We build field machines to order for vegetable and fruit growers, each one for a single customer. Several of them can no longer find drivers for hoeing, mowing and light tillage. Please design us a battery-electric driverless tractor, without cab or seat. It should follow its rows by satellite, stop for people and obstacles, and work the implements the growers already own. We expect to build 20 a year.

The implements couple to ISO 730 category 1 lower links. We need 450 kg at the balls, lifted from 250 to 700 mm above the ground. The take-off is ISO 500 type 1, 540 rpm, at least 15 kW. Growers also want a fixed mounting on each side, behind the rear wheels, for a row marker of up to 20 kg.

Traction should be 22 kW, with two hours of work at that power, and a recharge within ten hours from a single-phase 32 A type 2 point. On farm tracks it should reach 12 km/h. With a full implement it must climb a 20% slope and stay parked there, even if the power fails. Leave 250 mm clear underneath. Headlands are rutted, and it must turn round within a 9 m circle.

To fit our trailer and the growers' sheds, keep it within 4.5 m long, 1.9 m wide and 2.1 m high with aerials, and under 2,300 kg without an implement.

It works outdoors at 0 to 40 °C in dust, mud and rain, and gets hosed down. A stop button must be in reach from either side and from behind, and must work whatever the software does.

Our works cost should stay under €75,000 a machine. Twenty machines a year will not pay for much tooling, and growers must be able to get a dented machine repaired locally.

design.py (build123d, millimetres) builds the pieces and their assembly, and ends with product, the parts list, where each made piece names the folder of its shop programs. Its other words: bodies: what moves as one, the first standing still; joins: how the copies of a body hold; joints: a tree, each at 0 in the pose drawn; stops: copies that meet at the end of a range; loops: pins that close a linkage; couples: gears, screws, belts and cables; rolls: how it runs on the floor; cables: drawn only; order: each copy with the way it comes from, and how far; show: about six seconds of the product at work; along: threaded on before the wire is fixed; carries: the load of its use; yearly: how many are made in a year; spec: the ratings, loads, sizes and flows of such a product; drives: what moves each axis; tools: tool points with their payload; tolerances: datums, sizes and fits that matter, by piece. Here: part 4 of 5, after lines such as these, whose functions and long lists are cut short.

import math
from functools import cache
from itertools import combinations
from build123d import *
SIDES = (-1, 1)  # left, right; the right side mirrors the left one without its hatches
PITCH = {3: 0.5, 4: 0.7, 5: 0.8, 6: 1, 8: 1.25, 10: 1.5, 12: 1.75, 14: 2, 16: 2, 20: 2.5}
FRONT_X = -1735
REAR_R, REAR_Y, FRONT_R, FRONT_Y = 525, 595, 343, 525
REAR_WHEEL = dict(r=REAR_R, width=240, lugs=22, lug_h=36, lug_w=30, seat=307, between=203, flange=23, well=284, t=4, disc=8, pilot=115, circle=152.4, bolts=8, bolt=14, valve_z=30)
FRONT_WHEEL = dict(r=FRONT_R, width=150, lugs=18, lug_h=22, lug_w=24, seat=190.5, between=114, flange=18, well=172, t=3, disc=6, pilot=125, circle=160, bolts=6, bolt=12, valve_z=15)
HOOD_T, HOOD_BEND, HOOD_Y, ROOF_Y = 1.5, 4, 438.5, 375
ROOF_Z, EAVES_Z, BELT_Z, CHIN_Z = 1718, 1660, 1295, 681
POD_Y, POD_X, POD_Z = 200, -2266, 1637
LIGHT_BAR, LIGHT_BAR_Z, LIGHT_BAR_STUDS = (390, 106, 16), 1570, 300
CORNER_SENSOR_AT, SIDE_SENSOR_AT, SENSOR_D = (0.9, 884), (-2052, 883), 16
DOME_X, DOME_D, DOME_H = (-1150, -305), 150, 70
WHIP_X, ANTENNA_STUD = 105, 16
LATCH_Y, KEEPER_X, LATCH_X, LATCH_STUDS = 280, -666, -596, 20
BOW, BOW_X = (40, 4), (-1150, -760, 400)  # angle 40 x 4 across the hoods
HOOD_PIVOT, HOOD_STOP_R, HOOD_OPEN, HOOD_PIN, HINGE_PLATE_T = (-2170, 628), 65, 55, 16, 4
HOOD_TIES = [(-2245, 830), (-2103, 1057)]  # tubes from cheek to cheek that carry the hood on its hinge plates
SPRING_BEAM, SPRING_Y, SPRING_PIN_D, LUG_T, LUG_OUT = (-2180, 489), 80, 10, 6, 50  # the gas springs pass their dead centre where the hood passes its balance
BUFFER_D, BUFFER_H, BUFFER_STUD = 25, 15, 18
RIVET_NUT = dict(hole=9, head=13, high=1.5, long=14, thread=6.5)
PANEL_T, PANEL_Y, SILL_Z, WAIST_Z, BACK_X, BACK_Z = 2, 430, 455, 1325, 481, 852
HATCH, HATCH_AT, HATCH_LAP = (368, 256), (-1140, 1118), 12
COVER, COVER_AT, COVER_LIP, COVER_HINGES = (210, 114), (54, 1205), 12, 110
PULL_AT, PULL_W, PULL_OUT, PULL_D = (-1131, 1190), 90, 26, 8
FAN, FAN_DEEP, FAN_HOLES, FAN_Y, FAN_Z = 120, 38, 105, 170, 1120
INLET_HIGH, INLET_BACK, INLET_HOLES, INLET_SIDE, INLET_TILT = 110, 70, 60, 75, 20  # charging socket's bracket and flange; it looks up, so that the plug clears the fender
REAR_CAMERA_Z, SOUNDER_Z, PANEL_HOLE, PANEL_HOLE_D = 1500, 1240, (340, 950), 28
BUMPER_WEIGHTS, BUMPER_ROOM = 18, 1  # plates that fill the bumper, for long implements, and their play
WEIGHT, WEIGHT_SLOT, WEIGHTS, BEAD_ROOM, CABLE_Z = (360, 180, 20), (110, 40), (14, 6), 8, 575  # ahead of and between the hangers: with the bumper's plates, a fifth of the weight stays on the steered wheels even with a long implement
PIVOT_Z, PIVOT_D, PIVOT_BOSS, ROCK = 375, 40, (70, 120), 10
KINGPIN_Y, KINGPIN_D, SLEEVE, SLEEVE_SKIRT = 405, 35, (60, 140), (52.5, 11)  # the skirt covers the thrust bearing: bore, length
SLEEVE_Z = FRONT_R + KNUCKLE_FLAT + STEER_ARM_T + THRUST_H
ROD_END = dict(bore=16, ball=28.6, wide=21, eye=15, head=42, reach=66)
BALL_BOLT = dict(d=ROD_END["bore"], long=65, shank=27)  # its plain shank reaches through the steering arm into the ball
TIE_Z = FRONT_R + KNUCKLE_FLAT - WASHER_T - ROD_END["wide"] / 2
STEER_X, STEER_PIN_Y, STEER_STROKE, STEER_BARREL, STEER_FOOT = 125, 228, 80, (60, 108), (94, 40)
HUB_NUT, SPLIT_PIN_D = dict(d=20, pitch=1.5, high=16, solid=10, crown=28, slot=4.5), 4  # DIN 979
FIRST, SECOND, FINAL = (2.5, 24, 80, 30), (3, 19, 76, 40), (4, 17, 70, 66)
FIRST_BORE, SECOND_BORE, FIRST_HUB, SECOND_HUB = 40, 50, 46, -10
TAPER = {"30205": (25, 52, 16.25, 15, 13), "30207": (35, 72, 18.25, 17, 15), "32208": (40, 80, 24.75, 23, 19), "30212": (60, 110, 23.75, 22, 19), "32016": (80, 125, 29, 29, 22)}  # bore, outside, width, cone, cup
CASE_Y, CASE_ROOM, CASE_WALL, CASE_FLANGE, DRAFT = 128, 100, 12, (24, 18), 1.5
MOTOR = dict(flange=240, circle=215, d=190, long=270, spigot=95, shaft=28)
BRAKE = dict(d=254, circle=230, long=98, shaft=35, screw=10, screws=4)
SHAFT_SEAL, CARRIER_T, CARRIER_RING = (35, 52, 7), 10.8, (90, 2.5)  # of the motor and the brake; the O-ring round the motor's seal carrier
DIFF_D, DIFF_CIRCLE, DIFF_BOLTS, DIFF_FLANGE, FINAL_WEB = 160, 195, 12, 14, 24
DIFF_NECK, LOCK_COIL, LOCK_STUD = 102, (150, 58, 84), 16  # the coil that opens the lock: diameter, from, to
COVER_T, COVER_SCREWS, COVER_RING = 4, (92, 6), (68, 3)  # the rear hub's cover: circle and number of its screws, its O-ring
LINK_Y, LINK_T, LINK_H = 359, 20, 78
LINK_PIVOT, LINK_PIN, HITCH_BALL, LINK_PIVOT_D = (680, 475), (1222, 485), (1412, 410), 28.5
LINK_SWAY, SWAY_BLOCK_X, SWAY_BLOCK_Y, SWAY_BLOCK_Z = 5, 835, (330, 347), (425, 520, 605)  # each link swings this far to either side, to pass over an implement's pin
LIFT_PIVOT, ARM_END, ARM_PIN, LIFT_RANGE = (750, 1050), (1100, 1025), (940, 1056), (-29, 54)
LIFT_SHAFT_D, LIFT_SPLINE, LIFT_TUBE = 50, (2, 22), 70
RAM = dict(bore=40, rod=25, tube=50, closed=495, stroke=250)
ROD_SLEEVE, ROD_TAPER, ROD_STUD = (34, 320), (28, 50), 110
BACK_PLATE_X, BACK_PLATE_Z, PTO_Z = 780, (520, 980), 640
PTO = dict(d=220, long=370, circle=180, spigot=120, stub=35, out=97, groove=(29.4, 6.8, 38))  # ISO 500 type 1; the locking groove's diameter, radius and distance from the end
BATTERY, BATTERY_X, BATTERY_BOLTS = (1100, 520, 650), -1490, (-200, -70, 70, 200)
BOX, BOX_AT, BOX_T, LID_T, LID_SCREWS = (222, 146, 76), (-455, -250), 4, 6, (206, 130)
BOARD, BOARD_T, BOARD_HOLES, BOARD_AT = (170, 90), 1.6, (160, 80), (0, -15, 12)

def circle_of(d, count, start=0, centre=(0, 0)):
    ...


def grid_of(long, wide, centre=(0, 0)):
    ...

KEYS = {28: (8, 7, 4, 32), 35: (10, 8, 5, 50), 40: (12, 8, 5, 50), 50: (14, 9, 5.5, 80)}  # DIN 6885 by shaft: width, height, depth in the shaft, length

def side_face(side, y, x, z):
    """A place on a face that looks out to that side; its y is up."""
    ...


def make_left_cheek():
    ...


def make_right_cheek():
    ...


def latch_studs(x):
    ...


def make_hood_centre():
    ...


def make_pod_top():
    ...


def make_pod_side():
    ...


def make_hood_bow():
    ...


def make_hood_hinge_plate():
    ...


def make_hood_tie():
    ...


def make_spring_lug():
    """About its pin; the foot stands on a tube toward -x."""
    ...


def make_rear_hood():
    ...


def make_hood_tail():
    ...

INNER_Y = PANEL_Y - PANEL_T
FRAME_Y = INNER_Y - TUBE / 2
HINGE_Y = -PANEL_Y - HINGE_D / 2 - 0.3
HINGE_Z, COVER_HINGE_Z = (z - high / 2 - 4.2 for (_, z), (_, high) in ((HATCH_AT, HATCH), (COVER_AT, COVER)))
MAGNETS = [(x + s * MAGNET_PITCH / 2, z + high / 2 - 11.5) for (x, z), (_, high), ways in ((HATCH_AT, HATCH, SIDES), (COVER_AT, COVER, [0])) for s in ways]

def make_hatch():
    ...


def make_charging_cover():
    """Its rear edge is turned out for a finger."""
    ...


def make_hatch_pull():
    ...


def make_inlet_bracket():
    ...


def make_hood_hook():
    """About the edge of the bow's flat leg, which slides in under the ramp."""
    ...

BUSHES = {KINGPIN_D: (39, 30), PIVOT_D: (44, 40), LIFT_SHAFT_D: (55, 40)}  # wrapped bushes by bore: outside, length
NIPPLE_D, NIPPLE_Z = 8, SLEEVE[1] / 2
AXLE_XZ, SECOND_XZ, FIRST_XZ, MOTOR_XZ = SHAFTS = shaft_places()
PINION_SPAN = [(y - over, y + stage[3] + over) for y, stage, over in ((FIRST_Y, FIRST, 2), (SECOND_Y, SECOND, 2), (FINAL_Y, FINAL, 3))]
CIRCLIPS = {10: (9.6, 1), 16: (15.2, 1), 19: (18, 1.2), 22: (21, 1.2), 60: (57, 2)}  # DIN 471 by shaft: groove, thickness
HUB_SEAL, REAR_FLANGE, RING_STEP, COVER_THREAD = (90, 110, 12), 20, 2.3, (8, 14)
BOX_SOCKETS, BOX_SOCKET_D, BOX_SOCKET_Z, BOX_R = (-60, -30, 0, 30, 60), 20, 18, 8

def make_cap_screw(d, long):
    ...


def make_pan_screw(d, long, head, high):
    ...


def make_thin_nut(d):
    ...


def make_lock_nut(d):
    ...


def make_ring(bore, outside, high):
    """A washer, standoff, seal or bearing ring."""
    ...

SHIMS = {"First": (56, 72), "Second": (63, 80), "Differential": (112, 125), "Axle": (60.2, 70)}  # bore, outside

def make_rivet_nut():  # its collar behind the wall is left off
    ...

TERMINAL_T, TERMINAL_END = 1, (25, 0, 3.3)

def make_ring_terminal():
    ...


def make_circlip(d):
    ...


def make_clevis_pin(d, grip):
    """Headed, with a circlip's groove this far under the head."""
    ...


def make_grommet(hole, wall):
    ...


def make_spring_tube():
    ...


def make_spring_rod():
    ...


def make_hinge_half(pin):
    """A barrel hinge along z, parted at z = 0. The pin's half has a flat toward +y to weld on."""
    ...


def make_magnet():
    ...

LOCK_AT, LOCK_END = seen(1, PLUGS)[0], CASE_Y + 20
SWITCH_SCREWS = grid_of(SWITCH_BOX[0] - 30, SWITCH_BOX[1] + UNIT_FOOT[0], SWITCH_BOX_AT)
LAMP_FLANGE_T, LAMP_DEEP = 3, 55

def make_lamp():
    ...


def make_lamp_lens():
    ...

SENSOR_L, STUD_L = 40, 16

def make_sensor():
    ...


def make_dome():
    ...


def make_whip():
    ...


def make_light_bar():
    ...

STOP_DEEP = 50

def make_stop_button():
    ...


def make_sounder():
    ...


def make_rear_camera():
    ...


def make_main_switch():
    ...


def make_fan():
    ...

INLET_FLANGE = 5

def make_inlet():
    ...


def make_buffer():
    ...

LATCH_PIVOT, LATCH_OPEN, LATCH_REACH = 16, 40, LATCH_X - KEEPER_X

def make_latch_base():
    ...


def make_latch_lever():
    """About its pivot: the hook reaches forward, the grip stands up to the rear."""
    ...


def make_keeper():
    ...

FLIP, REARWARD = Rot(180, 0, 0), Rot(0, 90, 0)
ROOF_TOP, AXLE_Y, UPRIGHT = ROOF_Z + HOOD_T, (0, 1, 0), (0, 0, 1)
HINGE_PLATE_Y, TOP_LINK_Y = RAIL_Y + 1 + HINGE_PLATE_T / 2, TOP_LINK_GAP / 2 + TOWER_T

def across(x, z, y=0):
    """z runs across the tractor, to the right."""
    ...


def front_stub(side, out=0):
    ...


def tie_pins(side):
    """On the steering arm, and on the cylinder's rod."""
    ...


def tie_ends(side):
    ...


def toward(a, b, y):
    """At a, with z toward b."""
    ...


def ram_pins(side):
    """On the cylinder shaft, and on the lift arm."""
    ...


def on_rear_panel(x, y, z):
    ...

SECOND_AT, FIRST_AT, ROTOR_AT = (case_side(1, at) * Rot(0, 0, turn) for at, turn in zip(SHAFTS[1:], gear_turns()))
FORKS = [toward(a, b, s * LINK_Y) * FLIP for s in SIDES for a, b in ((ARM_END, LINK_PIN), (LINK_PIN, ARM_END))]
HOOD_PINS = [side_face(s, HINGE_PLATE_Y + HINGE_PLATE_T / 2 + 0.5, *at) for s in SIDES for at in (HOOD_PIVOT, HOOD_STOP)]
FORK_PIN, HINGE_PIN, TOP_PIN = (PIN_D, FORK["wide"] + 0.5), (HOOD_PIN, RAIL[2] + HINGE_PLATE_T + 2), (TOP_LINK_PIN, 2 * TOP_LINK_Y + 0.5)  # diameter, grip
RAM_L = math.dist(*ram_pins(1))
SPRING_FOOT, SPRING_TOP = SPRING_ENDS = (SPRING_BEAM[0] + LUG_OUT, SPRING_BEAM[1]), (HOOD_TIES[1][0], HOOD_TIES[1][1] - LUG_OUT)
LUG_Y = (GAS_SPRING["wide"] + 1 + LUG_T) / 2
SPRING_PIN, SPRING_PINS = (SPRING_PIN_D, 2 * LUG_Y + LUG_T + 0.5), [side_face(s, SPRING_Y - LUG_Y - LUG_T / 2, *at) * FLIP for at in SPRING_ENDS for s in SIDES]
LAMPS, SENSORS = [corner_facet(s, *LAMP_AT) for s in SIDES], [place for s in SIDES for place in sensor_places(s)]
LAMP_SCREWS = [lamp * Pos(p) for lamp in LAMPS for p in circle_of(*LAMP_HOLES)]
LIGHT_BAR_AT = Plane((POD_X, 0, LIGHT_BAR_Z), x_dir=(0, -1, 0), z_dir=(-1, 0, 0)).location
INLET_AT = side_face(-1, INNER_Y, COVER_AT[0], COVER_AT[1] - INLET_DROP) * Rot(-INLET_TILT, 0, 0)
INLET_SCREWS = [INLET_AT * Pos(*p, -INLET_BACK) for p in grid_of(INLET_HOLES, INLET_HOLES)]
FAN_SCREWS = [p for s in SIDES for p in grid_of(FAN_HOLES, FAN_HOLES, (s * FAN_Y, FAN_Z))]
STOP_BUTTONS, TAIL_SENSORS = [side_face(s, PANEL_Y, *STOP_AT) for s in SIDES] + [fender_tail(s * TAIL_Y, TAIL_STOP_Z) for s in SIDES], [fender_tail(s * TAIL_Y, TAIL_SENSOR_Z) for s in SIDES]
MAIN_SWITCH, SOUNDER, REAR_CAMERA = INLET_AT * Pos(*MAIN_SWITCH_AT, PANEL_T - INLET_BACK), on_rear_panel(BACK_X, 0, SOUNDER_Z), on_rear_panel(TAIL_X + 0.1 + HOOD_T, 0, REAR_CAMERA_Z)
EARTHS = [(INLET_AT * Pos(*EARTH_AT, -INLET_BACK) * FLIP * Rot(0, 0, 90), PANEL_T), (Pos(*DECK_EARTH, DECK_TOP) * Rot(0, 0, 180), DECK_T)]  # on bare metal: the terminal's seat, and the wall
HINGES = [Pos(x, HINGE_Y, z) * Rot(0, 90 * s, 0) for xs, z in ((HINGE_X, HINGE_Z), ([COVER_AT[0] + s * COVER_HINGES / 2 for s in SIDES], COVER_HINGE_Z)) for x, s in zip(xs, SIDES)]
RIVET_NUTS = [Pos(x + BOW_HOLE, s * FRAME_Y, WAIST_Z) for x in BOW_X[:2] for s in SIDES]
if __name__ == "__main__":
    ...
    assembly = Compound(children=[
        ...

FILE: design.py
        side_face(-1, PANEL_Y, *HATCH_AT) * make_hatch(),  # Hatch-1
        side_face(-1, PANEL_Y + PANEL_T, *PULL_AT) * make_hatch_pull(),  # Hatch pull-1
        *[place * make_hinge_half(True) for place in HINGES],  # Hinge pin
        *[place * make_hinge_half(False) for place in HINGES],  # Hinge barrel
        side_face(-1, PANEL_Y, *COVER_AT) * make_charging_cover(),  # Charging cover-1
        *[side_face(-1, INNER_Y, *p) * make_magnet() for p in MAGNETS],  # Magnet
        INLET_AT * make_inlet_bracket(),  # Inlet bracket-1
        INLET_AT * Pos(0, 0, PANEL_T - INLET_BACK) * make_inlet(),  # Charging inlet-1
        *[place * Pos(0, 0, PANEL_T + INLET_FLANGE) * make_pan_screw(5, 16, 9.5, 2.75) for place in INLET_SCREWS],  # Inlet screw
        *[place * FLIP * make_lock_nut(5) for place in INLET_SCREWS],  # Inlet nut
        *[place * make_stop_button() for place in STOP_BUTTONS],  # Stop button
        MAIN_SWITCH * make_main_switch(),  # Main switch-1
        SOUNDER * make_sounder(),  # Sounder-1
        *[on_rear_panel(BACK_X - PANEL_T, s * PANEL_HOLE[0], PANEL_HOLE[1]) * make_grommet(PANEL_HOLE_D, PANEL_T) for s in SIDES],  # Panel grommet
        *[place * Pos(0, 0, -PANEL_T) * FLIP * make_ring(22, 30, 6) for place in (*STOP_BUTTONS, MAIN_SWITCH, SOUNDER)],  # Button nut
        *[place * Pos(0, 0, -wall) * FLIP * make_cap_screw(6, 16) for place, wall in EARTHS],  # Earth screw
        *[place * make_ring_terminal() for place, _ in EARTHS],  # Earth terminal
        *[place * Pos(0, 0, TERMINAL_T) * make_lock_nut(6) for place, _ in EARTHS],  # Earth nut
        *[on_rear_panel(BACK_X - PANEL_T - FAN_DEEP, s * FAN_Y, FAN_Z) * make_fan() for s in SIDES],  # Fan
        *[on_rear_panel(BACK_X, *p) * make_cap_screw(4, 50) for p in FAN_SCREWS],  # Fan screw
        *[on_rear_panel(BACK_X - PANEL_T - FAN_DEEP, *p) * FLIP * make_lock_nut(4) for p in FAN_SCREWS],  # Fan nut
        *[place * make_rivet_nut() for place in RIVET_NUTS],  # Rivet nut
        *[place * Pos(0, 0, RIVET_NUT["high"]) * make_buffer() for place in RIVET_NUTS[:2]],  # Hood buffer
        *[Pos(BOW_X[2] + BOW[0], s * FRAME_Y, WAIST_Z) * make_hood_hook() for s in SIDES],  # Hood hook

        Pos() * make_rear_hood(),  # Rear hood-1
        Pos() * make_hood_tail(),  # Hood tail-1
        *[Pos(x, 0, WAIST_Z + up) * make_hood_bow() for x, up in zip(BOW_X, (RIVET_NUT["high"] + BUFFER_H, RIVET_NUT["high"], 0))],  # Hood bow
        *[place * Pos(0, 0, RIVET_NUT["high"] + BOW[1]) * make_cap_screw(6, 20) for place in RIVET_NUTS[2:]],  # Bow screw
        Pos() * make_hood_centre(),  # Hood centre-1
        Pos() * make_left_cheek(),  # Left cheek-1
        Pos() * make_right_cheek(),  # Right cheek-1
        Pos() * make_pod_top(),  # Pod top-1
        *[Pos(0, s * (POD_Y - HOOD_T / 2), 0) * make_pod_side() for s in SIDES],  # Pod side
        *[Pos(0, s * HINGE_PLATE_Y, 0) * make_hood_hinge_plate() for s in SIDES],  # Hinge plate
        *[across(*at, -HOOD_Y) * make_hood_tie() for at in HOOD_TIES],  # Hood tie
        *[place * make_clevis_pin(*HINGE_PIN) for place in HOOD_PINS],  # Hood pin
        *[place * Pos(0, 0, -HINGE_PIN[1]) * FLIP * make_circlip(HOOD_PIN) for place in HOOD_PINS],  # Hood clip
        *[Pos(x, s * SPRING_Y + v * LUG_Y, z) * Rot(0, turn, 0) * make_spring_lug() for (x, z), turn in zip(SPRING_ENDS, (0, 90)) for s in SIDES for v in SIDES],  # Spring lug
        *[toward(SPRING_TOP, SPRING_FOOT, s * SPRING_Y) * make_spring_tube() for s in SIDES],  # Gas spring tube
        *[toward(SPRING_FOOT, SPRING_TOP, s * SPRING_Y) * make_spring_rod() for s in SIDES],  # Gas spring rod
        *[place * make_clevis_pin(*SPRING_PIN) for place in SPRING_PINS],  # Lug pin
        *[place * Pos(0, 0, -SPRING_PIN[1]) * FLIP * make_circlip(SPRING_PIN_D) for place in SPRING_PINS],  # Lug clip
        *[place * make_lamp() for place in LAMPS],  # Lamp
        *[place * make_lamp_lens() for place in LAMPS],  # Lamp lens
        *[place * Pos(0, 0, LAMP_FLANGE_T) * make_pan_screw(5, 16, 9.5, 2.75) for place in LAMP_SCREWS],  # Lamp screw
        *[place * Pos(0, 0, -HOOD_T) * FLIP * make_lock_nut(5) for place in LAMP_SCREWS],  # Lamp nut
        *[place * make_sensor() for place in SENSORS + TAIL_SENSORS],  # Range sensor
        *[place * Pos(0, 0, -t) * FLIP * make_thin_nut(SENSOR_D) for places, t in ((SENSORS, HOOD_T), (TAIL_SENSORS, PANEL_T)) for place in places],  # Sensor nut
        LIGHT_BAR_AT * make_light_bar(),  # Camera bar-1
        *[LIGHT_BAR_AT * Pos(s * LIGHT_BAR_STUDS / 2, 0, -HOOD_T) * FLIP * make_lock_nut(5) for s in SIDES],  # Camera nut
        *[Pos(x, 0, ROOF_TOP) * make_dome() for x in DOME_X],  # Satellite antenna
        Pos(WHIP_X, 0, ROOF_TOP) * make_whip(),  # Radio antenna-1
        *[Pos(x, 0, ROOF_Z) * FLIP * make_thin_nut(ANTENNA_STUD) for x in (*DOME_X, WHIP_X)],  # Antenna nut
        REAR_CAMERA * make_rear_camera(),  # Rear camera-1
        REAR_CAMERA * Pos(0, 0, -HOOD_T) * FLIP * make_thin_nut(ANTENNA_STUD),  # Rear camera nut-1
        *[Pos(LATCH_X, s * LATCH_Y, ROOF_TOP) * make_latch_base() for s in SIDES],  # Latch base
        *[Pos(LATCH_X, s * LATCH_Y, ROOF_TOP + LATCH_PIVOT) * make_latch_lever() for s in SIDES],  # Latch lever
        *[Pos(KEEPER_X, s * LATCH_Y, ROOF_TOP) * make_keeper() for s in SIDES],  # Keeper
        *[Pos(*p, ROOF_Z) * FLIP * make_lock_nut(5) for x in (KEEPER_X, LATCH_X) for p in latch_studs(x)],  # Latch nut
    ])


# ---------------------------------------------------------------- pieces
DARK, WHITE, BLUE, PALE, YELLOW, BRIGHT, BLACK = "#1b2026 paint", "white paint", "#2a66c8 paint", "#d4d7da paint", "#b89b4a zinc steel", "ground steel", "black plastic"
SHEET, MILD, S355, C45, ALLOY, GEAR_STEEL, IRON = "steel DC01", "mild steel S235", "structural steel S355", "steel C45", "alloy steel 42CrMo4", "case-hardening steel 16MnCr5", "cast iron"


def made(material, finish, *names):
    return {name: {"folder": name.lower().replace(" ", "_").replace("-", "_"), "material": material, "finish": finish} for name in names}


def standard(size, *names):
    """Screws that hold in tapped steel or iron go in with thread lock, which also seals the holes that reach the oil."""
    return {name: {"bought": size} for name in names}


def bought(sold_as, material, finish, grams, **more):
    """grams: the mass of each piece that is sold under this name."""
    return {name: {"bought": sold_as, "material": material, "finish": finish, "grams": mass, **more} for name, mass in grams.items()}


def thread(male, d, start, end, pitch=None):
    return {"male": male, "d": d, "pitch": pitch or PITCH[d], "from": list(start), "to": list(end)}


def studs(d, long, places, pitch=None):
    return [thread(True, d, (*p, 0), (*p, -long), pitch) for p in places]


def taper(number, grams, *names):
    sold_as = "taper roller bearing {}, {} x {} x {}".format(number, *TAPER[number])
    return bought(sold_as, "bearing steel 100Cr6", BRIGHT, {f"{name} {ring}": round(grams * share) for name in names for ring, share in (("cup", 0.35), ("cone", 0.65))})


def seal(name, size, grams, form="A", rubber="NBR"):
    """Form AS has a dust lip."""
    return bought("rotary shaft seal {} x {} x {}, type {}, {}".format(*size, form, rubber.lower()), f"rubber {rubber}", "black rubber", {name: grams})


def bush(name, bore, grams):
    return bought("wrapped composite bush {} x {} x {}".format(bore, *BUSHES[bore]), "steel, bronze and PTFE", "bronze", {name: grams})


def key(name, d, grams, steel=C45):
    return bought("parallel key DIN6885 A {0} x {1} x {3}, {4}".format(*KEYS[d], steel), steel, BRIGHT, {name: grams})


def shims(name, grams):
    return bought("shim rings {} x {}, a stack of about 1 mm in steps of 0.05".format(*SHIMS[name]), "spring steel", BRIGHT, {f"{name} shim": grams})


def circlip(name, d, grams):
    groove, t = CIRCLIPS[d]
    return bought(f"external circlip for a {d} mm shaft, {t} thick, groove {groove}", "spring steel", "blackened steel", {name: grams}, flexible=True)


def clevis(name, pin, grams, clip_grams):
    return bought("headed pin {} mm with circlip groove, grip {}, zinc-plated".format(*pin), C45, YELLOW, {f"{name} pin": grams}) | circlip(f"{name} clip", pin[0], clip_grams)


HINGE, LATCH, STUDS = "weld-on barrel hinge, 12 mm, 60 long", "over-centre draw latch with safety catch, 1.5 kN", studs(5, 10, [(0, s * LATCH_STUDS / 2) for s in SIDES])
STEERING, LIFTING = "hydraulic steering cylinder 50/30 x 160, double rod with fork ends, 180 bar", "single-acting hydraulic cylinder 40/25 x 250 with breather and IP67 position sensor, sealed spherical eyes for 25 mm pins, 180 bar"
TRACTION, TAKE_OFF = "air-cooled permanent-magnet traction motor 150 V 22 kW, 70 N m, 140 N m peak, 4400 rpm, with resolver, IP67", "air-cooled planetary gear motor 150 V 18 kW, 320 N m at 540 rpm, with resolver and six-spline stub, IP67"
GAS_SPRING_NAME = "gas spring 14/28 with eye ends for 10 mm pins, 1600 N, stroke 200, 538 extended"
ROD_END_NAME, LAMP_NAME = "male rod end M16 with a 16 mm ball, 23 kN", "LED head lamp 24 V 18 W, flange mount, IP67"
PIECES = {
    **made(MILD, DARK, "Left rail", "Right rail", "Front plate", "Bumper", "Bumper end", "Cross beam", "Deck", "Take-off guard", "Front post", "Rear post", "Post foot", "Top rail", "Front stay",
           "Frame tie", "Hood hook", "Hatch pull", "Tool bar", "Bar bracket", "Bar beam", "Motor plate", "Brake plate", "End disc", "Hub cover", "Front weight", "Bumper weight", "Spring beam", "Spring lug"),
    **made(S355, DARK, "Axle hanger", "Tower plate", "Axle pad", "Back plate", "Top link lug", "Lift tube", "Link shaft", "Battery bearer", "Body bearer", "Axle cheek", "Pivot boss", "Kingpin sleeve", "Steering arm",
           "Top strip", "Bottom strip", "Lift arm", "Lower link", "Sway block"),
    **made(ALLOY, DARK, "Cylinder shaft", "Kingpin", "Stub axle", "Arm pin"),
    **made(SHEET, DARK, "Left panel", "Right panel", "Rear panel", "Rear fender", "Rear skirt", "Front fender", "Front skirt", "Hatch", "Charging cover", "Inlet bracket"),
    **made(SHEET, WHITE, "Hood centre", "Left cheek", "Right cheek", "Rear hood", "Hood tail"),
    **made(MILD, WHITE, "Hood bow", "Hinge plate", "Hood tie"),
    **made(SHEET, BLUE, "Pod top", "Pod side"),
    **made(IRON, DARK, "Left case", "Right case", "Axle housing"),
    **made(GEAR_STEEL, BRIGHT, "Motor pinion", "First shaft", "First wheel", "Second shaft", "Second wheel", "Final wheel"),
    **made(ALLOY, BRIGHT, "Half-shaft", "Lift shaft", "Pivot pin"),
    **made(C45, DARK, "Rear hub", "Front hub"),
    **made(C45, BRIGHT, "Hub disc", "Seal carrier"),
    **made(C45, YELLOW, "Rod fork", "Arm fork", "Rod sleeve", "Tie tube"),
    **made(MILD, YELLOW, "Hub cap"),
    **made("FR4", "green", "Control board"),
    **standard("ISO4017 M10x20", "Pinion bolt", "Eye bolt"), **standard("ISO4017 M12x20", "Front wheel bolt", "Foot bolt"), **standard("ISO4017 M12x25", "Motor bolt", "Link bolt"),
    **standard("ISO4017 M12x30", "Take-off bolt"), **standard("ISO4017 M12x40", "Housing bolt"), **standard("ISO4017 M12x55", "Final bolt"), **standard("ISO4017 M14x30", "Rear wheel bolt"),
    **standard("ISO4017 M8x16", "Cover bolt"), **standard("ISO4017 M16x30", "End bolt"), **standard("ISO4017 M16x40", "Hub bolt"), **standard("ISO4017 M16x45", "Pad bolt"),
    **standard("ISO4762 M4x50", "Fan screw"), **standard("ISO4762 M5x25", "Reader screw"), **standard("ISO4762 M6x12", "Deck screw", "Switch box screw"),
    **standard("ISO4762 M6x16", "Earth screw"), **standard("ISO4762 M6x20", "Bow screw"), **standard("ISO7040 M6", "Earth nut"),
    **standard("ISO4762 M8x16", "Pack screw"), **standard("ISO4762 M10x110", "Brake screw"), **standard("ISO4762 M10x25", "Plate screw"), **standard("ISO4762 M10x35", "Case screw"),
    **standard("ISO4762 M12x20", "Battery screw"), **standard("ISO4762 M12x25", "Steering screw"), **standard("ISO7380 M5x16", "Lamp screw", "Inlet screw"), **standard("ISO7045 M3x6", "Board screw"),
    **standard("ISO4762 M4x16", "Lid screw"), **standard("ROD M20x110", "Rod stud"), **standard("ISO2338 10x24", "Case dowel", "Plate dowel"),
    **standard("ISO10511 M4", "Fan nut"), **standard("ISO7040 M5", "Lamp nut", "Inlet nut", "Camera nut", "Latch nut"), **standard("ISO7040 M12", "Final nut"), **standard("ISO7040 M16", "Ball nut"),
    **standard("ISO4035 M16", "Tie nut"), **standard("ISO4035 M16x1.5", "Sensor nut", "Antenna nut", "Rear camera nut", "Coil nut"), **standard("ISO4035 M20", "Rod nut"),
    **standard("ISO7089 M20", "Hub washer"), **standard("ORING {}x{}".format(*CARRIER_RING), "Carrier O-ring"), **standard("ORING {}x{}".format(*COVER_RING), "Cover O-ring"),
    **bought("hexagon bolt with shank ISO4014 M{d}x{long}, 10.9".format(**BALL_BOLT), "steel", "zinc steel", {"Ball bolt": 135},
             threads=[thread(True, BALL_BOLT["d"], (0, 0, -BALL_BOLT["shank"]), (0, 0, -BALL_BOLT["long"]))]),
    **bought("hardened washer ISO7089 M16, 30 x 3, 300 HV", "steel", "zinc steel", {"Ball washer": 11}),
    **bought("thin castle nut DIN979 M20x1.5", "steel", "zinc steel", {"Hub nut": 45}, threads=[thread(False, HUB_NUT["d"], (0, 0, 0), (0, 0, HUB_NUT["high"]), HUB_NUT["pitch"])]),
    **bought("opened split pin ISO1234 4 x 36, zinc-plated steel", MILD, "zinc steel", {"Split pin": 4}, set=True),
    **bought("stud M20 x 110, one end right-hand and one left-hand, 8.8", "steel", "zinc steel", {"Left-hand stud": 235},
             threads=[thread(True, 20, (0, 0, 0), (0, 0, -37)), thread(True, 20, (0, 0, -40), (0, 0, -ROD_STUD)) | {"hand": "left"}]),
    **bought("thin hexagon nut M20, left-hand", "steel", "zinc steel", {"Left-hand nut": 37}, threads=[thread(False, 20, (0, 0, 0), (0, 0, 10)) | {"hand": "left"}]),
    **bought("straight grease nipple M8x1 with cone head", "steel", "zinc steel", {"Grease nipple": 4.4}, threads=studs(NIPPLE_D, 5.5, [(0, 0)], 1)),
    **bought("V-ring axial seal VA 60, nbr", "rubber NBR", "black rubber", {"Kingpin seal": 5}),
    **bought("large washer ISO7093 M10, 30 x 2.5, zinc steel", "steel", "zinc steel", {"Pinion washer": 12, "Eye washer": 12}),
    **bought("large washer ISO7093 M12, 37 x 3, zinc steel", "steel", "zinc steel", {"Link washer": 22}),
    **taper("30205", 150, "Outer"), **taper("30207", 320, "First", "Inner"), **taper("32208", 530, "Second"), **taper("30212", 880, "Axle"), **taper("32016", 1270, "Differential"),
    **bought("single-direction thrust ball bearing, bore 35, outside 52, 12 high", "bearing steel 100Cr6", BRIGHT, {"Thrust washer": 31, "Thrust race": 53}),
    **seal("Brake seal", SHAFT_SEAL, 14), **seal("Motor seal", SHAFT_SEAL, 14, rubber="FKM"), **seal("Axle seal", HUB_SEAL, 55, "AS"), **seal("Hub seal", (50, 72, 8), 28, "AS"),

    **bought("wrapped bronze bush with grease pockets {} x {} x {}".format(KINGPIN_D, *BUSHES[KINGPIN_D]), "phosphor bronze", "bronze", {"Kingpin bush": 58}),
    **bush("Pivot bush", PIVOT_D, 80), **bush("Lift bush", LIFT_SHAFT_D, 126),
    **key("Motor key", MOTOR["shaft"], 13), **key("Brake key", BRAKE["shaft"], 30, ALLOY), **key("First key", FIRST_BORE, 36, ALLOY), **key("Second key", SECOND_BORE, 76, ALLOY),
    **shims("First", 12), **shims("Second", 15), **shims("Differential", 19), **shims("Axle", 11),
    **clevis("Fork", FORK_PIN, 228, 1.5), **clevis("Lug", SPRING_PIN, 25, 0.4), **clevis("Hood", HINGE_PIN, 47, 0.9), **clevis("Top link", TOP_PIN, 190, 1.3), **circlip("Circlip", 60, 14),
    **bought("screw plug DIN908 M16x1.5, steel, hexagon socket 8", "steel", "zinc steel", {"Oil plug": 24}, threads=studs(16, 12, [(0, 0)], 1.5)),
    **bought("breather plug M16x1.5 with sintered filter", "brass", "brass", {"Breather": 45}, threads=studs(16, 12, [(0, 0)], 1.5)),
    **bought("blind rivet nut M6, flat head, sheet 0.5-3, steel", "steel", "zinc steel", {"Rivet nut": 4.3}, threads=[thread(False, 6, (0, 0, RIVET_NUT["thread"] - RIVET_NUT["long"]), (0, 0, -RIVET_NUT["long"]))]),
    **bought("insulated ring lug for an M6 screw and 6 mm2 wire", "copper, tinned", "tin", {"Earth terminal": 2.4}),
    **bought("tractor tyre 9.5-24 R-1, 8 ply", "rubber", "#2b2e32 rubber", {"Rear tyre": 36000}), **bought("tractor tyre 5.50-15 R-1, 6 ply", "rubber", "#2b2e32 rubber", {"Front tyre": 10000}),
    **bought("steel disc wheel W8 x 24, drop centre, 8 holes on 152.4", S355, PALE, {"Rear dish": 33700}), **bought("steel disc wheel 4.50 x 15, drop centre, 6 holes on 160", S355, PALE, {"Front dish": 9300}),
    **bought("snap-in air and water valve for an 11.5 mm rim hole", "rubber EPDM", "black rubber", {"Rear valve": 12, "Front valve": 12}),
    **bought(TRACTION, "aluminium", DARK, {"Traction motor": 32000}), **bought(TRACTION, "steel", BRIGHT, {"Traction rotor": 13000}, threads=[thread(False, 10, (0, 0, PINION_SPAN[0][0] + 0.5), (0, 0, PINION_SPAN[0][0] + 22.5))]),
    **bought("spring-applied brake 315 N m, 24 V 100 W, bore 35, with release screws for towing, IP65", "steel", "blackened steel", {"Brake": 27000, "Brake disc": 3000}),
    **bought("bevel planetary differential with spring-engaged dog lock, 4000 N m, 8000 N m peak, side gears splined 25 x module 2", "steel", BRIGHT, {"Differential": 14000, "Side gear": 1200}),
    **bought("release coil for the differential's dog lock, 24 V 36 W, with sealed lead-through, IP67", "steel", "blackened steel", {"Lock coil": 1900}, threads=[thread(True, LOCK_STUD, (*LOCK_AT, CASE_Y - 4), (*LOCK_AT, LOCK_END), 1.5)]),
    **bought(TAKE_OFF, "aluminium", "grey paint", {"Take-off motor": 52000}, threads=[thread(False, 12, (*p, 0), (*p, -24)) for p in circle_of(PTO["circle"], 4, 45)]), **bought(TAKE_OFF, "steel", BRIGHT, {"Take-off shaft": 3000}),
    **bought(STEERING, "steel", DARK, {"Steering barrel": 3400}), **bought(STEERING, "steel", "chrome", {"Steering rod": 3000}),
    **bought(LIFTING, "steel", DARK, {"Lift barrel": 3900}), **bought(LIFTING, "steel", "chrome", {"Lift ram": 1600, "Eye ball": 60}),
    **bought("hydraulic power pack 150 V 3 kW, 10 l/min at 160 bar, with tank, filter, 24 V steering valve, leak-free raise and lower poppet valves with float, and 100 bar steering relief, IP65", "steel", "grey paint", {"Power pack": 28000}),
    **bought(ROD_END_NAME, "steel", "zinc steel", {"Rod end": 132}, threads=[thread(True, 16, (26, 0, 0), (ROD_END["reach"], 0, 0))]), **bought(ROD_END_NAME, "steel", BRIGHT, {"Rod ball": 53}),
    **bought("ribbed end plug for 50 x 50 x 4 tube", "HDPE", BLACK, {"Bar cap": 18}),
    **bought("weld-on lower link ball end, ISO 730 category 1", S355, DARK, {"Ball end": 850}),
    **bought("weld-on ball joint, bore 28.7, 45 wide", S355, DARK, {"Link eye": 1020, "Link ball": 450}), **bought("weld-on ball joint, bore 22.4, 35 wide", S355, DARK, {"Arm eye": 630, "Arm ball": 220}),
    **bought(GAS_SPRING_NAME, MILD, "black paint", {"Gas spring tube": 323}), **bought(GAS_SPRING_NAME, "steel C35", "chrome", {"Gas spring rod": 358}),
    **bought("lithium iron phosphate pack 153.6 V 350 Ah, 350 A, 700 A peak, with management, thermistors and protection, IP67", "steel", DARK, {"Battery": 450000},
             threads=[thread(False, 6, (x, -BATTERY[1] / 2, z), (x, 12 - BATTERY[1] / 2, z)) for x, z in SWITCH_SCREWS]),
    **bought("battery switch box 200 V 600 A: service disconnect, fuses, precharge and two 24 V contactors with mirror contacts, IP67", "aluminium", "grey paint", {"Switch box": 7000}),
    **bought("fan-cooled traction inverter 150 V, 170 A, 340 A peak, CAN, IP67", "aluminium", "aluminium", {"Traction inverter": 9000}),
    **bought("fan-cooled twin inverter 150 V, 140 A with 200 A peak, and 30 A, CAN, IP67", "aluminium", "aluminium", {"Auxiliary inverter": 6500}),
    **bought("DC converter 150 V to 27 V, 600 W, IP67", "aluminium", "aluminium", {"Converter": 2000}),
    **bought("navigation computer 24 V 25 W with RTK receiver, inertial unit and radio, IP67", "aluminium", "black paint", {"Navigation computer": 1200}),
    **bought("fan-cooled on-board charger 6.6 kW, 175 V, with input fuse, CAN, pilot input and drive-away contact, IP67", "aluminium", "aluminium", {"Charger": 9000}),
    **bought("sealed lead battery 24 V 12 Ah with fuse, in a closed case, IP65", "ABS", BLACK, {"Buffer battery": 8000}),  # its case must have a membrane vent, to let hydrogen out
    **bought("charging inlet IEC 62196 type 2, 32 A, with sealing cap, IP65", "PA6-GF30", BLACK, {"Charging inlet": 300}),
    **bought("rubber grommet for a 50 mm hole in 6 mm plate", "rubber EPDM", "black rubber", {"Deck grommet": 10}),
    **bought("rubber grommet for a 50 mm hole in 12 mm plate", "rubber EPDM", "black rubber", {"Tower grommet": 14}),
    **bought("rubber grommet for a 28 mm hole in 2 mm sheet", "rubber EPDM", "black rubber", {"Panel grommet": 3}),
    **bought("two-channel safety relay 24 V 3 W with cross-fault detection and contactor feedback, contacts 8 A, IP67", "PC", "yellow plastic", {"Safety relay": 700}),
    **bought("flanged die-cast box 222 x 146 x 76 with membrane vent and five M20x1.5 entries, IP67", "aluminium A380", "grey paint", {"Controller tray": 1020},
             threads=[*[thread(False, 4, (*p, BOX[2]), (*p, BOX[2] - 14)) for p in grid_of(*LID_SCREWS)], *[thread(False, 3, (*p, BOARD_AT[2]), (*p, BOX_T)) for p in grid_of(*BOARD_HOLES, BOARD_AT)],
                      *[thread(False, BOX_SOCKET_D, (x, BOX[1] / 2, BOX_SOCKET_Z), (x, BOX[1] / 2 - BOX_T, BOX_SOCKET_Z), 1.5) for x in BOX_SOCKETS]]),
    **bought("die-cast lid 222 x 146 with silicone gasket, IP67", "aluminium A380", "grey paint", {"Controller lid": 350}),
    **bought("sealed keyed panel socket M20x1.5, 12 poles of 5 A, with leads to a Micro-Fit plug, IP68", "PA6-GF30", BLACK, {"Tray socket": 25}, threads=studs(BOX_SOCKET_D, 2 * BOX_T, [(0, 0)], 1.5)),
    **bought("warning sounder 24 V 3 W, 105 dB, 22 mm mount, IP67", "PC", BLACK, {"Sounder": 60}, threads=studs(22, STOP_DEEP, [(0, 0)], 1.5)),
    **bought("wide-angle rear camera 24 V 3 W, stud mount, IP69K", "aluminium", "black paint", {"Rear camera": 150}, threads=studs(ANTENNA_STUD, STUD_L, [(0, 0)], 1.5)),
    **bought("mushroom emergency stop button, 22 mm mount, twist release, 2 NC, 24 V 6 A, IP67", "PA6", "#c0283c plastic", {"Stop button": 60}, threads=studs(22, STOP_DEEP, [(0, 0)], 1.5)),
    **bought("key switch, 22 mm mount, off-on, 24 V 20 A, IP65", "zinc", "chrome", {"Main switch": 90}, threads=studs(22, STOP_DEEP, [(0, 0)], 1.5)),
    **bought("ring nut M22x1.5", "PA6", BLACK, {"Button nut": 3}, threads=[thread(False, 22, (0, 0, 0), (0, 0, 6), 1.5)]),
    **bought("axial fan 120 x 120 x 38, 24 V 6 W, 185 m3/h, IP65", "PBT-GF30", BLACK, {"Fan": 220}),
    **bought(LAMP_NAME, "aluminium", WHITE, {"Lamp": 380}), **bought(LAMP_NAME, "PC", "chrome", {"Lamp lens": 60}),
    **bought("ultrasonic range sensor M16x1.5, 24 V 1 W, CAN, IP67", "PBT-GF30", BLACK, {"Range sensor": 25}, threads=studs(SENSOR_D, SENSOR_L, [(0, 0)], 1.5)),
    **bought("stereo camera and light bar 24 V 30 W, IP67", "aluminium", "#b9c0b8 paint", {"Camera bar": 1100}, threads=studs(5, 12, [(s * LIGHT_BAR_STUDS / 2, 0) for s in SIDES])),
    **bought("GNSS survey antenna 150 mm, stud mount, IP67", "ASA", "white plastic", {"Satellite antenna": 400}, threads=studs(ANTENNA_STUD, STUD_L, [(0, 0)], 1.5)),
    **bought("4G and UHF radio antenna, stud mount, IP67", "ASA", "white plastic", {"Radio antenna": 150}, threads=studs(ANTENNA_STUD, STUD_L, [(0, 0)], 1.5)),
    **bought("magnetic angle sensor head 5 V, IP67", "PBT-GF30", BLACK, {"Angle reader": 45}), **bought("magnetic pole ring 64 mm on a steel hub", "steel", "blackened steel", {"Angle magnet": 135}),
    **bought("rubber buffer 25 x 15 with M6 stud", "rubber NR", "black rubber", {"Hood buffer": 18}, threads=studs(6, BUFFER_STUD, [(0, 0)])),
    **bought("pot magnet 19 mm on a flat base, 80 N", "steel and neodymium", "nickel", {"Magnet": 40}),
    **bought(HINGE, MILD, DARK, {"Hinge pin": 29, "Hinge barrel": 18}),
    **bought(LATCH, "stainless steel 304", "stainless steel", {"Latch base": 35}, threads=STUDS), **bought(LATCH, "stainless steel 304", "#c0485a paint", {"Latch lever": 100}),
    **bought("keeper for a draw latch", "stainless steel 304", "stainless steel", {"Keeper": 35}, threads=STUDS),
}


# ---------------------------------------------------------------- bodies and joints
NAME = {-1: "left", 1: "right"}


def each(name, count, first=1):
    return [f"{name}-{k}" for k in range(first, first + count)]


def sided(side, name, count=1):
    """The copies of that side; the left ones come first."""
    return each(name, count, 1 + count * (side > 0))


def one(side, name, count=1, k=0):
    return sided(side, name, count)[k]


def all_of(side, counts):
    return [copy for name, count in counts.items() for copy in sided(side, name, count)]


def firsts(*names):
    return [f"{name}-1" for name in names]


def pairs(*names):
    return [copy for name in names for copy in each(name, 2)]


KINGPIN_END = {-1: ["Angle magnet-1", "End bolt-5"], 1: ["End disc-4", "End bolt-4"]}
BODIES = {
    "chassis": ["Left rail-1"],
    "front axle": [*pairs("Axle cheek", "Pivot bush", "Kingpin sleeve", "Kingpin seal", "Grease nipple", "Thrust washer", "Reader screw"), *firsts("Top strip", "Bottom strip", "Pivot boss", "Steering barrel", "Angle reader"),
                   *each("Kingpin bush", 4), *each("Steering screw", 4)],
    "steering rod": ["Steering rod-1", *[one(s, name, 2, 1) for s in SIDES for name in ("Rod ball", "Ball bolt", "Ball nut")]],
    "differential": [*firsts("Differential", "Final wheel"), *pairs("Differential cone"), *each("Final bolt", DIFF_BOLTS), *each("Final nut", DIFF_BOLTS)],
    "second shaft": [*firsts("Second shaft", "Second wheel", "Second key"), *pairs("Second cone")],
    "first shaft": [*firsts("First shaft", "First wheel", "First key", "Brake disc", "Brake key"), *pairs("First cone")],
    "rotor": firsts("Traction rotor", "Motor pinion", "Motor key", "Pinion washer", "Pinion bolt"),
    "take-off": ["Take-off shaft-1"],
    "lift arms": ["Lift shaft-1", *pairs("Lift arm", "Arm pin", "Arm eye", "End disc", "End bolt"), *each("Eye washer", 2, 3), *each("Eye bolt", 2, 3), *each("Eye ball", 4)[1::2]],
    "hood": [*firsts("Hood centre", "Left cheek", "Right cheek", "Pod top", "Hood bow", "Camera bar", "Satellite antenna", "Antenna nut"), *pairs("Pod side", "Hinge plate", "Hood tie", "Lamp", "Lamp lens", "Camera nut", "Keeper"),
             *each("Lamp screw", 8), *each("Lamp nut", 8), *each("Range sensor", 4), *each("Sensor nut", 4), *each("Latch nut", 4), *each("Spring lug", 4, 5), *each("Lug pin", 2, 3), *each("Lug clip", 2, 3)],
    "hatch": [*firsts("Hatch", "Hatch pull"), *pairs("Hinge barrel")],
    "charging cover": ["Charging cover-1", *each("Hinge barrel", 2, 3)],
}
for s in SIDES:
    BODIES |= {
        f"{NAME[s]} knuckle": [*[one(s, name) for name in ("Stub axle", "Kingpin", "Steering arm", "Thrust race", "Inner cone", "Outer cone", "Hub washer", "Hub nut", "Split pin", "Ball washer")], *KINGPIN_END[s],
                               *[one(s, name, 2) for name in ("Rod ball", "Ball bolt", "Ball nut")]],
        f"{NAME[s]} tie rod": all_of(s, {"Tie tube": 1, "Rod end": 2, "Tie nut": 2}),
        f"{NAME[s]} front wheel": all_of(s, {"Front hub": 1, "Inner cup": 1, "Outer cup": 1, "Hub seal": 1, "Hub cap": 1, "Front dish": 1, "Front tyre": 1, "Front valve": 1, "Front wheel bolt": FRONT_WHEEL["bolts"]}),
        f"{NAME[s]} rear wheel": all_of(s, {"Half-shaft": 1, "Side gear": 1, "Axle cone": 2, "Circlip": 1, "Rear hub": 1, "Axle shim": 1, "Hub disc": 1, "Hub bolt": 1, "Cover O-ring": 1, "Hub cover": 1,
                                            "Cover bolt": COVER_SCREWS[1], "Rear dish": 1, "Rear tyre": 1, "Rear valve": 1, "Rear wheel bolt": REAR_WHEEL["bolts"]}),
        f"{NAME[s]} link": all_of(s, {"Lower link": 1, "Ball end": 1, "Link eye": 1}),
        f"{NAME[s]} lift rod": all_of(s, {"Rod sleeve": 1, "Rod fork": 1, "Arm fork": 1, "Arm ball": 1, "Rod stud": 1, "Left-hand stud": 1, "Rod nut": 3, "Left-hand nut": 1, "Fork pin": 2, "Fork clip": 2}),
        f"{NAME[s]} spring rod": sided(s, "Gas spring rod"), f"{NAME[s]} spring tube": sided(s, "Gas spring tube"),
        f"{NAME[s]} barrel": sided(s, "Lift barrel"), f"{NAME[s]} ram": sided(s, "Lift ram"), f"{NAME[s]} latch": sided(s, "Latch lever"),
    }


def hinge(name, on, at, axis, moves=None, **more):
    return {"name": name, "type": "hinge", "on": on, "moves": moves or name, "at": list(at), "axis": list(axis), **more}


def at_side(point, y=0):
    return [point[0], y, point[1]]


def slide(name, on, start, end, **more):
    return {**hinge(name, on, end, (Vector(end) - Vector(start)).normalized(), **more), "type": "slide"}


RAISE = (0, -1, 0)
RAM_RANGE = [RAM["closed"] - RAM_L, RAM["closed"] + RAM["stroke"] - RAM_L]
HATCH_OPEN, COVER_OPEN = 175, 91
JOINTS = [
    hinge("axle rock", "chassis", (FRONT_X, 0, PIVOT_Z), (1, 0, 0), "front axle", range=[-ROCK, ROCK], holds_by="load"),
    {"name": "steering", "type": "slide", "on": "front axle", "moves": "steering rod", "at": [FRONT_X + STEER_X, 0, TIE_Z], "axis": list(AXLE_Y), "range": [-STEER_STROKE, STEER_STROKE]},
    *[hinge(name, "chassis", (x, 0, REAR_R + z), AXLE_Y) for name, (x, z) in zip(("differential", "second shaft", "first shaft", "rotor"), SHAFTS)],
    hinge("take-off", "chassis", (BACK_PLATE_X, 0, PTO_Z), (1, 0, 0)),
    hinge("lift", "chassis", at_side(LIFT_PIVOT), RAISE, "lift arms", range=list(LIFT_RANGE)),
    hinge("hood", "chassis", at_side(HOOD_PIVOT), RAISE, range=[0, HOOD_OPEN], after={f"{NAME[s]} latch": LATCH_OPEN for s in SIDES}, holds_by="hand"),
    hinge("hatch", "chassis", (HATCH_AT[0], HINGE_Y, HINGE_Z), (1, 0, 0), range=[0, HATCH_OPEN], holds_by=["Magnet-1", "Hatch-1"]),
    hinge("charging cover", "chassis", (COVER_AT[0], HINGE_Y, COVER_HINGE_Z), (1, 0, 0), range=[0, COVER_OPEN], holds_by=["Magnet-3", "Charging cover-1"]),
]
LOOPS = []
for s in SIDES:
    side = NAME[s]
    JOINTS += [
        hinge(f"{side} rear wheel", "chassis", (0, s * REAR_Y, REAR_R), AXLE_Y),
        hinge(f"{side} kingpin", "front axle", (FRONT_X, s * KINGPIN_Y, SLEEVE_Z), UPRIGHT, f"{side} knuckle"),
        hinge(f"{side} front wheel", f"{side} knuckle", (FRONT_X, s * FRONT_Y, FRONT_R), AXLE_Y),
        {**hinge(f"{side} tie rod", f"{side} knuckle", tie_pins(s)[0], UPRIGHT), "type": "ball"},
        {**hinge(f"{side} link", "chassis", at_side(LINK_PIVOT, s * LINK_Y), UPRIGHT, range={"turn": [-LINK_SWAY, LINK_SWAY]}, holds_by="load"), "type": "ball"},
        hinge(f"{side} lift rod", f"{side} link", at_side(LINK_PIN, s * LINK_Y), RAISE),
        {**hinge(f"{side} barrel", "chassis", ram_pins(s)[0], RAISE), "type": "ball"},
        slide(f"{side} ram", f"{side} barrel", *ram_pins(s), range=RAM_RANGE),
        hinge(f"{side} spring rod", "chassis", at_side(SPRING_FOOT, s * SPRING_Y), RAISE),
        slide(f"{side} spring tube", f"{side} spring rod", *[at_side(at, s * SPRING_Y) for at in SPRING_ENDS]),
        hinge(f"{side} latch", "chassis", (LATCH_X, s * LATCH_Y, ROOF_TOP + LATCH_PIVOT), AXLE_Y, range=[0, LATCH_OPEN], holds_by=[one(s, "Latch base"), one(s, "Latch lever")]),
    ]
    LOOPS += [{"type": "ball", "between": [f"{side} tie rod", "steering rod"], "at": list(tie_pins(s)[1]), "axis": list(UPRIGHT)},
              {"type": "ball", "between": [f"{side} lift rod", "lift arms"], "at": at_side(ARM_END, s * LINK_Y), "axis": list(RAISE)},
              {"type": "ball", "between": [f"{side} ram", "lift arms"], "at": list(ram_pins(s)[1]), "axis": list(RAISE)},
              {"between": [f"{side} spring tube", "hood"], "at": at_side(SPRING_TOP, s * SPRING_Y), "axis": list(RAISE)}]

# Springs lock the differential whenever its coil is off: for pulling, and with the brake, which thus holds each wheel.
COUPLES = [
    {"follows": "differential", "drive": "left rear wheel", "ratio": 1, "between": ["Differential-1", "Side gear-1"], "unit": True},
    {"follows": "right rear wheel", "drive": "differential", "ratio": 1, "between": ["Side gear-2", "Differential-1"], "unit": True},
    {"follows": "second shaft", "drive": "differential", "ratio": -FINAL[2] / FINAL[1], "between": ["Second shaft-1", "Final wheel-1"]},
    {"follows": "first shaft", "drive": "second shaft", "ratio": -SECOND[2] / SECOND[1], "between": ["First shaft-1", "Second wheel-1"]},
    {"follows": "rotor", "drive": "first shaft", "ratio": -FIRST[2] / FIRST[1], "between": ["Motor pinion-1", "First wheel-1"]},
]


def joined(how, piece, *others):
    return [[piece, other, how] for other in others]


BUMPER_PACK = each("Bumper weight", BUMPER_WEIGHTS)
FRONT_PACK, MIDDLE_PACK = each("Front weight", WEIGHTS[0]), ["Axle hanger-2", *each("Front weight", WEIGHTS[1], WEIGHTS[0] + 1)]

# Welds are MIG fillets on plate and tube, and TIG seams, ground flush, on the sheet; the alloy steel pins are preheated.
# A liquid gasket seals the joint of the cases, and the faces under the side plates and axle housings.
# The mitres of the folded hoods are welded shut too, and are drawn open
JOINS = [*joined("weld", "Bumper-1", "Front plate-1", *pairs("Bumper end"), *BUMPER_PACK), *joined("weld", "Back plate-1", "Take-off guard-1", *pairs("Top link lug")),
         *joined("weld", "Pivot boss-1", *pairs("Axle cheek")), *joined("press", "Pivot boss-1", *pairs("Pivot bush")), *joined("press", "Lift tube-1", *pairs("Lift bush")),
         *joined("weld", "Bar beam-1", *pairs("Bar bracket", "Tower plate")), *joined("press", "Right case-1", *pairs("Case dowel")), *joined("press", "Brake plate-1", "Brake seal-1"),
         *joined("press", "First shaft-1", *pairs("First cone")), *joined("press", "Second shaft-1", *pairs("Second cone")), *joined("press", "Differential-1", *pairs("Differential cone")),
         *joined("weld", "Left panel-1", "Inlet bracket-1", *each("Hinge pin", 4)), *joined("weld", "Hatch-1", "Hatch pull-1", *pairs("Hinge barrel")),
         *joined("glue", "Left panel-1", *each("Magnet", 3)), *joined("weld", "Charging cover-1", *each("Hinge barrel", 2, 3)),
         *joined("weld", "Rear hood-1", "Hood tail-1", *each("Hood bow", 2, 2)), *joined("weld", "Hood centre-1", "Left cheek-1", "Right cheek-1", "Pod top-1", *pairs("Pod side")),
         *joined("weld", "Pod top-1", *pairs("Pod side")), *joined("weld", "Hood bow-1", "Left cheek-1", "Right cheek-1"),
         *[join for tie in pairs("Hood tie") for join in joined("weld", tie, "Left cheek-1", "Right cheek-1", *pairs("Hinge plate"))],
         *[[*pair, "weld"] for pack in (FRONT_PACK, MIDDLE_PACK) for pair in zip(pack, pack[1:])],
         *joined("weld", "Spring beam-1", *each("Spring lug", 4)), *joined("weld", "Hood tie-2", *each("Spring lug", 4, 5)), *joined("press", "Seal carrier-1", "Motor seal-1", "Carrier O-ring-1"),
         *[join for strip in firsts("Top strip", "Bottom strip") for join in joined("weld", strip, *pairs("Axle cheek", "Kingpin sleeve"))],
         *[[*pair, "glue"] for pair in zip(pairs("Lamp"), pairs("Lamp lens"))], *[[f"{name} pin-{k}", f"{name} clip-{k}", "snap"] for name, count in (("Fork", 4), ("Hood", 4), ("Lug", 4), ("Top link", 1)) for k in range(1, count + 1)]]
for s in SIDES:
    rail, case, panel = (f"{NAME[s].title()} {name}-1" for name in ("rail", "case", "panel"))
    JOINS += [*joined("weld", rail, *firsts("Front plate", "Cross beam", "Spring beam", "Battery bearer", "Body bearer"), *pairs("Axle hanger"), FRONT_PACK[-1]),
              *joined("weld", one(s, "Tower plate"), *firsts("Cross beam", "Deck", "Back plate", "Lift tube", "Link shaft", "Cylinder shaft"), "Body bearer-2", one(s, "Sway block"), *sided(s, "Axle pad", 2)),
              *joined("weld", one(s, "Tool bar"), one(s, "Bar bracket")), *joined("press", one(s, "Tool bar"), one(s, "Bar cap")),
              *joined("press", case, *sided(s, "Plate dowel", 2)), *joined("press", one(s, "Axle housing"), *all_of(s, {"Axle cup": 2, "Axle seal": 1})),
              *joined("snap", one(s, "Half-shaft"), one(s, "Circlip")), *joined("press", one(s, "Half-shaft"), one(s, "Rear hub"), *sided(s, "Axle cone", 2)),
              *joined("weld", one(s, "Kingpin sleeve"), *pairs("Axle cheek")), *joined("press", one(s, "Kingpin sleeve"), one(s, "Kingpin seal"), *sided(s, "Kingpin bush", 2)),
              *joined("weld", one(s, "Stub axle"), one(s, "Kingpin"), one(s, "Steering arm")), *joined("press", one(s, "Front hub"), *[one(s, name) for name in ("Inner cup", "Outer cup", "Hub seal", "Hub cap")]),
              *joined("weld", one(s, "Lift arm"), one(s, "Arm pin"), one(s, "Arm eye")), *joined("weld", one(s, "Lower link"), one(s, "Ball end"), one(s, "Link eye")),
              *joined("weld", one(s, "Top rail"), *[one(s, name) for name in ("Front post", "Rear post", "Front stay", "Hood hook")], *pairs("Frame tie")), *joined("crimp", one(s, "Top rail"), *each("Rivet nut", 4)[s > 0::2]),
              *joined("weld", one(s, "Front post"), one(s, "Post foot", 2)), *joined("weld", one(s, "Rear post"), one(s, "Post foot", 2, 1)),
              *joined("weld", panel, "Rear panel-1", *[one(s, name) for name in ("Top rail", "Front stay", "Front post", "Rear post", "Rear fender", "Front fender")])]
    for end in ("Rear", "Front"):
        JOINS += [[one(s, f"{end} {a}"), one(s, f"{end} {b}"), how] for a, b, how in (("fender", "skirt", "weld"), ("tyre", "dish", "press"), ("valve", "dish", "snap"))]


# ---------------------------------------------------------------- order of assembly
# Each weldment is painted before anything is pressed, glued or screwed to it; the steps run on without that break
ABOVE, BELOW, AHEAD, BEHIND, LEFT, RIGHT = (0, 0, 1), (0, 0, -1), (-1, 0, 0), (1, 0, 0), (0, -1, 0), (0, 1, 0)


def put(copies, way=None, travel=60, **more):
    step = {"put": [copies] if isinstance(copies, str) else list(copies), **more}
    return step | ({"from": [round(c, 4) for c in way], "travel": travel} if way is not None else {})


def group(name, steps, way=None, travel=60, **more):
    return [{"group": name, "steps": steps}, put(f"@{name}", way, travel, **more)]


def out_of(place, sign=1):
    """The way that a place's z points."""
    return tuple(Plane(place).z_dir * sign)


def rings(name, k):
    return [f"{name} cup-{k}", f"{name} cone-{k}"]


def both_sides(steps):
    return [step for s in SIDES for step in steps(s, (0, s, 0), (0, -s, 0))]


def chassis_steps():
    def stacked(pack):
        return [put(pack[0]), *[put(plate, AHEAD) for plate in pack[1:]]]

    return [put("Cross beam-1"), put("Left rail-1", AHEAD), *group("middle weights", stacked(MIDDLE_PACK), RIGHT, 200), put("Axle hanger-1", RIGHT, 380), put("Right rail-1", RIGHT, 200),
            *group("front weights", stacked(FRONT_PACK), AHEAD, 500), *group("spring beam", [put("Spring beam-1"), put(each("Spring lug", 4), BEHIND)], AHEAD, 200), put("Front plate-1", AHEAD),
            *group("bumper", [put("Bumper-1"), *[put(plate, BEHIND, 200) for plate in BUMPER_PACK], put("Bumper end-1", LEFT), put("Bumper end-2", RIGHT)], AHEAD), put(firsts("Battery bearer", "Body bearer"), ABOVE),
            put("Tower plate-1", LEFT), *group("back plate", [put("Back plate-1"), put(["Take-off guard-1", *pairs("Top link lug")], BEHIND)], BEHIND, 300), put("Tower plate-2", RIGHT),
            put(firsts("Lift tube", "Link shaft", "Cylinder shaft"), LEFT, 760), put(each("Axle pad", 4), BELOW, 160), put(["Deck-1", "Body bearer-2"], ABOVE, 330), put("Bar beam-1", BELOW),
            *both_sides(lambda s, out, _: [put(one(s, name), out) for name in ("Sway block", "Bar bracket", "Tool bar")])]


def gear_steps():
    """The cones are pressed on at the bench. The three shafts are set in mesh, and lowered together into the cups of the right case."""
    def cones(name):
        return [put(f"{name} cone-1", LEFT, 110), put(f"{name} cone-2", RIGHT)]

    def cups(s):
        return [put([one(s, f"{name} {part}") for name in ("First", "Second", "Differential")], (0, s, 0), 90) for part in ("cup", "shim")] + [put(sided(s, "Plate dowel", 2), (0, s, 0))]

    carrier = [put("Seal carrier-1"), put("Motor seal-1", LEFT), put("Carrier O-ring-1", LEFT)]
    motor = [put(firsts("Traction motor", "Traction rotor")), *group("seal carrier", carrier, LEFT, 90), put("Motor key-1", out_of(ROTOR_AT * REARWARD), 150), put("Motor pinion-1", LEFT), put("Pinion washer-1", LEFT), put("Pinion bolt-1", LEFT)]
    first, second = ([put(f"{name} shaft-1"), put(f"{name} key-1", out_of(at * REARWARD)), put(f"{name} wheel-1", way, 150), *cones(name)] for name, at, way in (("First", FIRST_AT, RIGHT), ("Second", SECOND_AT, LEFT)))
    differential = [put(["Differential-1", *pairs("Side gear")]), put("Final wheel-1", RIGHT, 130), put(each("Final bolt", DIFF_BOLTS), RIGHT, 150), put(each("Final nut", DIFF_BOLTS), LEFT, 130),
                    put("Lock coil-1", RIGHT, 90), *cones("Differential")]
    train = [*group("second shaft", second), *[step for name, steps, at in (("first shaft", first, FIRST_XZ), ("differential", differential, AXLE_XZ)) for step in group(name, steps, out_of(toward(SECOND_XZ, at, 0)), 200)]]
    return [put("Right case-1"), put(pairs("Case dowel"), LEFT), *cups(1), put("Motor plate-1", RIGHT), put(each("Plate screw", 7, 7), RIGHT), *half_axle_steps(1, RIGHT, LEFT),
            *group("gear train", train, LEFT, 200), put("Coil nut-1", RIGHT, 40), put("Left case-1", LEFT, 220), put(each("Case screw", 14), LEFT, 200), put(["Breather-1", *pairs("Oil plug")], LEFT), *cups(-1),
            put("Brake plate-1", LEFT, 90), put(each("Plate screw", 6), LEFT), put("Brake seal-1", LEFT, 80), put("Brake key-1", out_of(FIRST_AT * REARWARD), 330), put(firsts("Brake", "Brake disc"), LEFT, 80),
            put(each("Brake screw", BRAKE["screws"]), LEFT, 120), *half_axle_steps(-1, LEFT, RIGHT), *group("traction motor", motor, RIGHT, 110), put(each("Motor bolt", 4), RIGHT, 300)]


def half_axle_steps(s, out, inward):
    k = 1 + 2 * (s > 0)
    shaft = [put(one(s, "Half-shaft")), put(rings("Axle", k), inward, 170), put(one(s, "Circlip"), inward, 170)]
    axle = [put(one(s, "Axle housing")), *group(f"{NAME[s]} half-shaft", shaft, inward, 520), put(one(s, "Axle shim"), out, 130), put(rings("Axle", k + 1), out, 130), put(one(s, "Axle seal"), out, 130), put(one(s, "Rear hub"), out, 130),
            *[put(one(s, name), out) for name in ("Hub disc", "Hub bolt", "Cover O-ring", "Hub cover")], put(sided(s, "Cover bolt", COVER_SCREWS[1]), out)]
    return [*group(f"{NAME[s]} half axle", axle, out, 420), *[put(bolts, path=[[0, s * 50, 0], [0, 0, way]]) for bolts, way in ((sided(s, "Housing bolt", 6)[:3], 300), (sided(s, "Housing bolt", 6)[3:], -300))]]


def knuckle_steps(s, out, inward):
    k = 1 + (s > 0)
    knuckle = [put(one(s, "Stub axle")), put(one(s, "Kingpin"), ABOVE, 90), put(one(s, "Steering arm"), ABOVE, 200), put([one(s, "Thrust race"), one(s, "Thrust washer")], ABOVE, 200)]
    hub = [put(one(s, "Front hub")), put(rings("Inner", k), inward), put(one(s, "Hub seal"), inward), put(rings("Outer", k), out)]
    return [put(one(s, "Kingpin bush", 2), BELOW), put(one(s, "Kingpin bush", 2, 1), ABOVE), put(one(s, "Grease nipple"), AHEAD), put(one(s, "Kingpin seal"), BELOW),
            *group(f"{NAME[s]} knuckle", knuckle, BELOW, 260), *[put(copy, ABOVE) for copy in KINGPIN_END[s]],
            *group(f"{NAME[s]} front hub", hub, out, 140), *[put(one(s, name), out) for name in ("Hub washer", "Hub nut")], put(one(s, "Split pin"), out_of(front_stub(s) * REARWARD, -1), 120), put(one(s, "Hub cap"), out)]


def tie_rod_steps(s, *_):
    rod = [put(one(s, "Tie tube"))]
    for k, end in enumerate(tie_ends(s)):
        way = out_of(end * REARWARD, -1)
        rod += [put(one(s, "Tie nut", 2, k), way), put([one(s, "Rod end", 2, k), one(s, "Rod ball", 2, k)], way)]
    return [*group(f"{NAME[s]} tie rod", rod, BEHIND, 90), put(one(s, "Ball washer"), BEHIND), put(sided(s, "Ball bolt", 2), ABOVE, 200), put(sided(s, "Ball nut", 2), BELOW)]


def front_axle_steps():
    return [put("Axle cheek-1"), put("Pivot boss-1", BEHIND, 130), put(firsts("Top strip", "Bottom strip"), BEHIND, 90), put(pairs("Kingpin sleeve"), ABOVE, 160), put("Axle cheek-2", BEHIND), put("Pivot bush-1", AHEAD), put("Pivot bush-2", BEHIND),
            *both_sides(knuckle_steps), put("Angle reader-1", BEHIND, 150), put(pairs("Reader screw"), BEHIND, 150)]


def hitch_steps(s, out, inward):
    k, nuts, rod = 3 + (s > 0), sided(s, "Rod nut", 3), [put(one(s, "Rod sleeve"))]
    for fork, end in zip(FORKS, ((one(s, "Rod stud"), nuts[1], nuts[0], one(s, "Arm fork")), (one(s, "Left-hand stud"), one(s, "Left-hand nut"), nuts[2], one(s, "Rod fork")))):
        rod += [put(copy, out_of(fork), 80) for copy in end]
    arm = [put(one(s, "Lift arm")), put(one(s, "Arm pin"), inward), put([one(s, "Arm eye"), one(s, "Arm ball")], out)]
    link = [put(one(s, "Lower link")), put(one(s, "Ball end"), out), put([one(s, "Link eye"), one(s, "Link ball")], out)]
    return [put(all_of(s, {"Lift barrel": 1, "Lift ram": 1, "Eye ball": 2}), path=[[0, s * 30, 0], [0, 0, 40], [200, 0, 0]]), *[put(one(s, name), out, 160) for name in ("Eye washer", "Eye bolt")],
            *group(f"{NAME[s]} lift arm", arm, out, 80), put(one(s, "End disc"), out), put(one(s, "End bolt"), out),
            put(f"Eye washer-{k}", path=[[0, -s * 20, 0], [0, 0, 150]]), put(f"Eye bolt-{k}", path=[[0, -s * 30, 0], [0, 0, 150]]),
            *group(f"{NAME[s]} lower link", link, out, 120, turn={"at": at_side(LINK_PIVOT), "axis": list(RAISE), "angle": 10}), put(one(s, "Link washer"), out), put(one(s, "Link bolt"), out),
            *group(f"{NAME[s]} lift rod", rod, (1, 0, 0.22), 450), put(sided(s, "Fork pin", 2), out, 80), put(sided(s, "Fork clip", 2), inward, 20), put(one(s, "Bar cap"), out)]


def lug_pin_steps(k, s, forward):
    return [put(f"Lug {name}-{k}", path=[[0, s * across_by, 0], *[[-forward, 0, 0]] * bool(forward), [0, 0, -700]]) for name, across_by in (("pin", -55), ("clip", 12))]


def earth_steps(k):
    place = EARTHS[k - 1][0]
    return [put(f"Earth screw-{k}", out_of(place, -1), 30), *[put(f"Earth {name}-{k}", out_of(place), 30) for name in ("terminal", "nut")]]
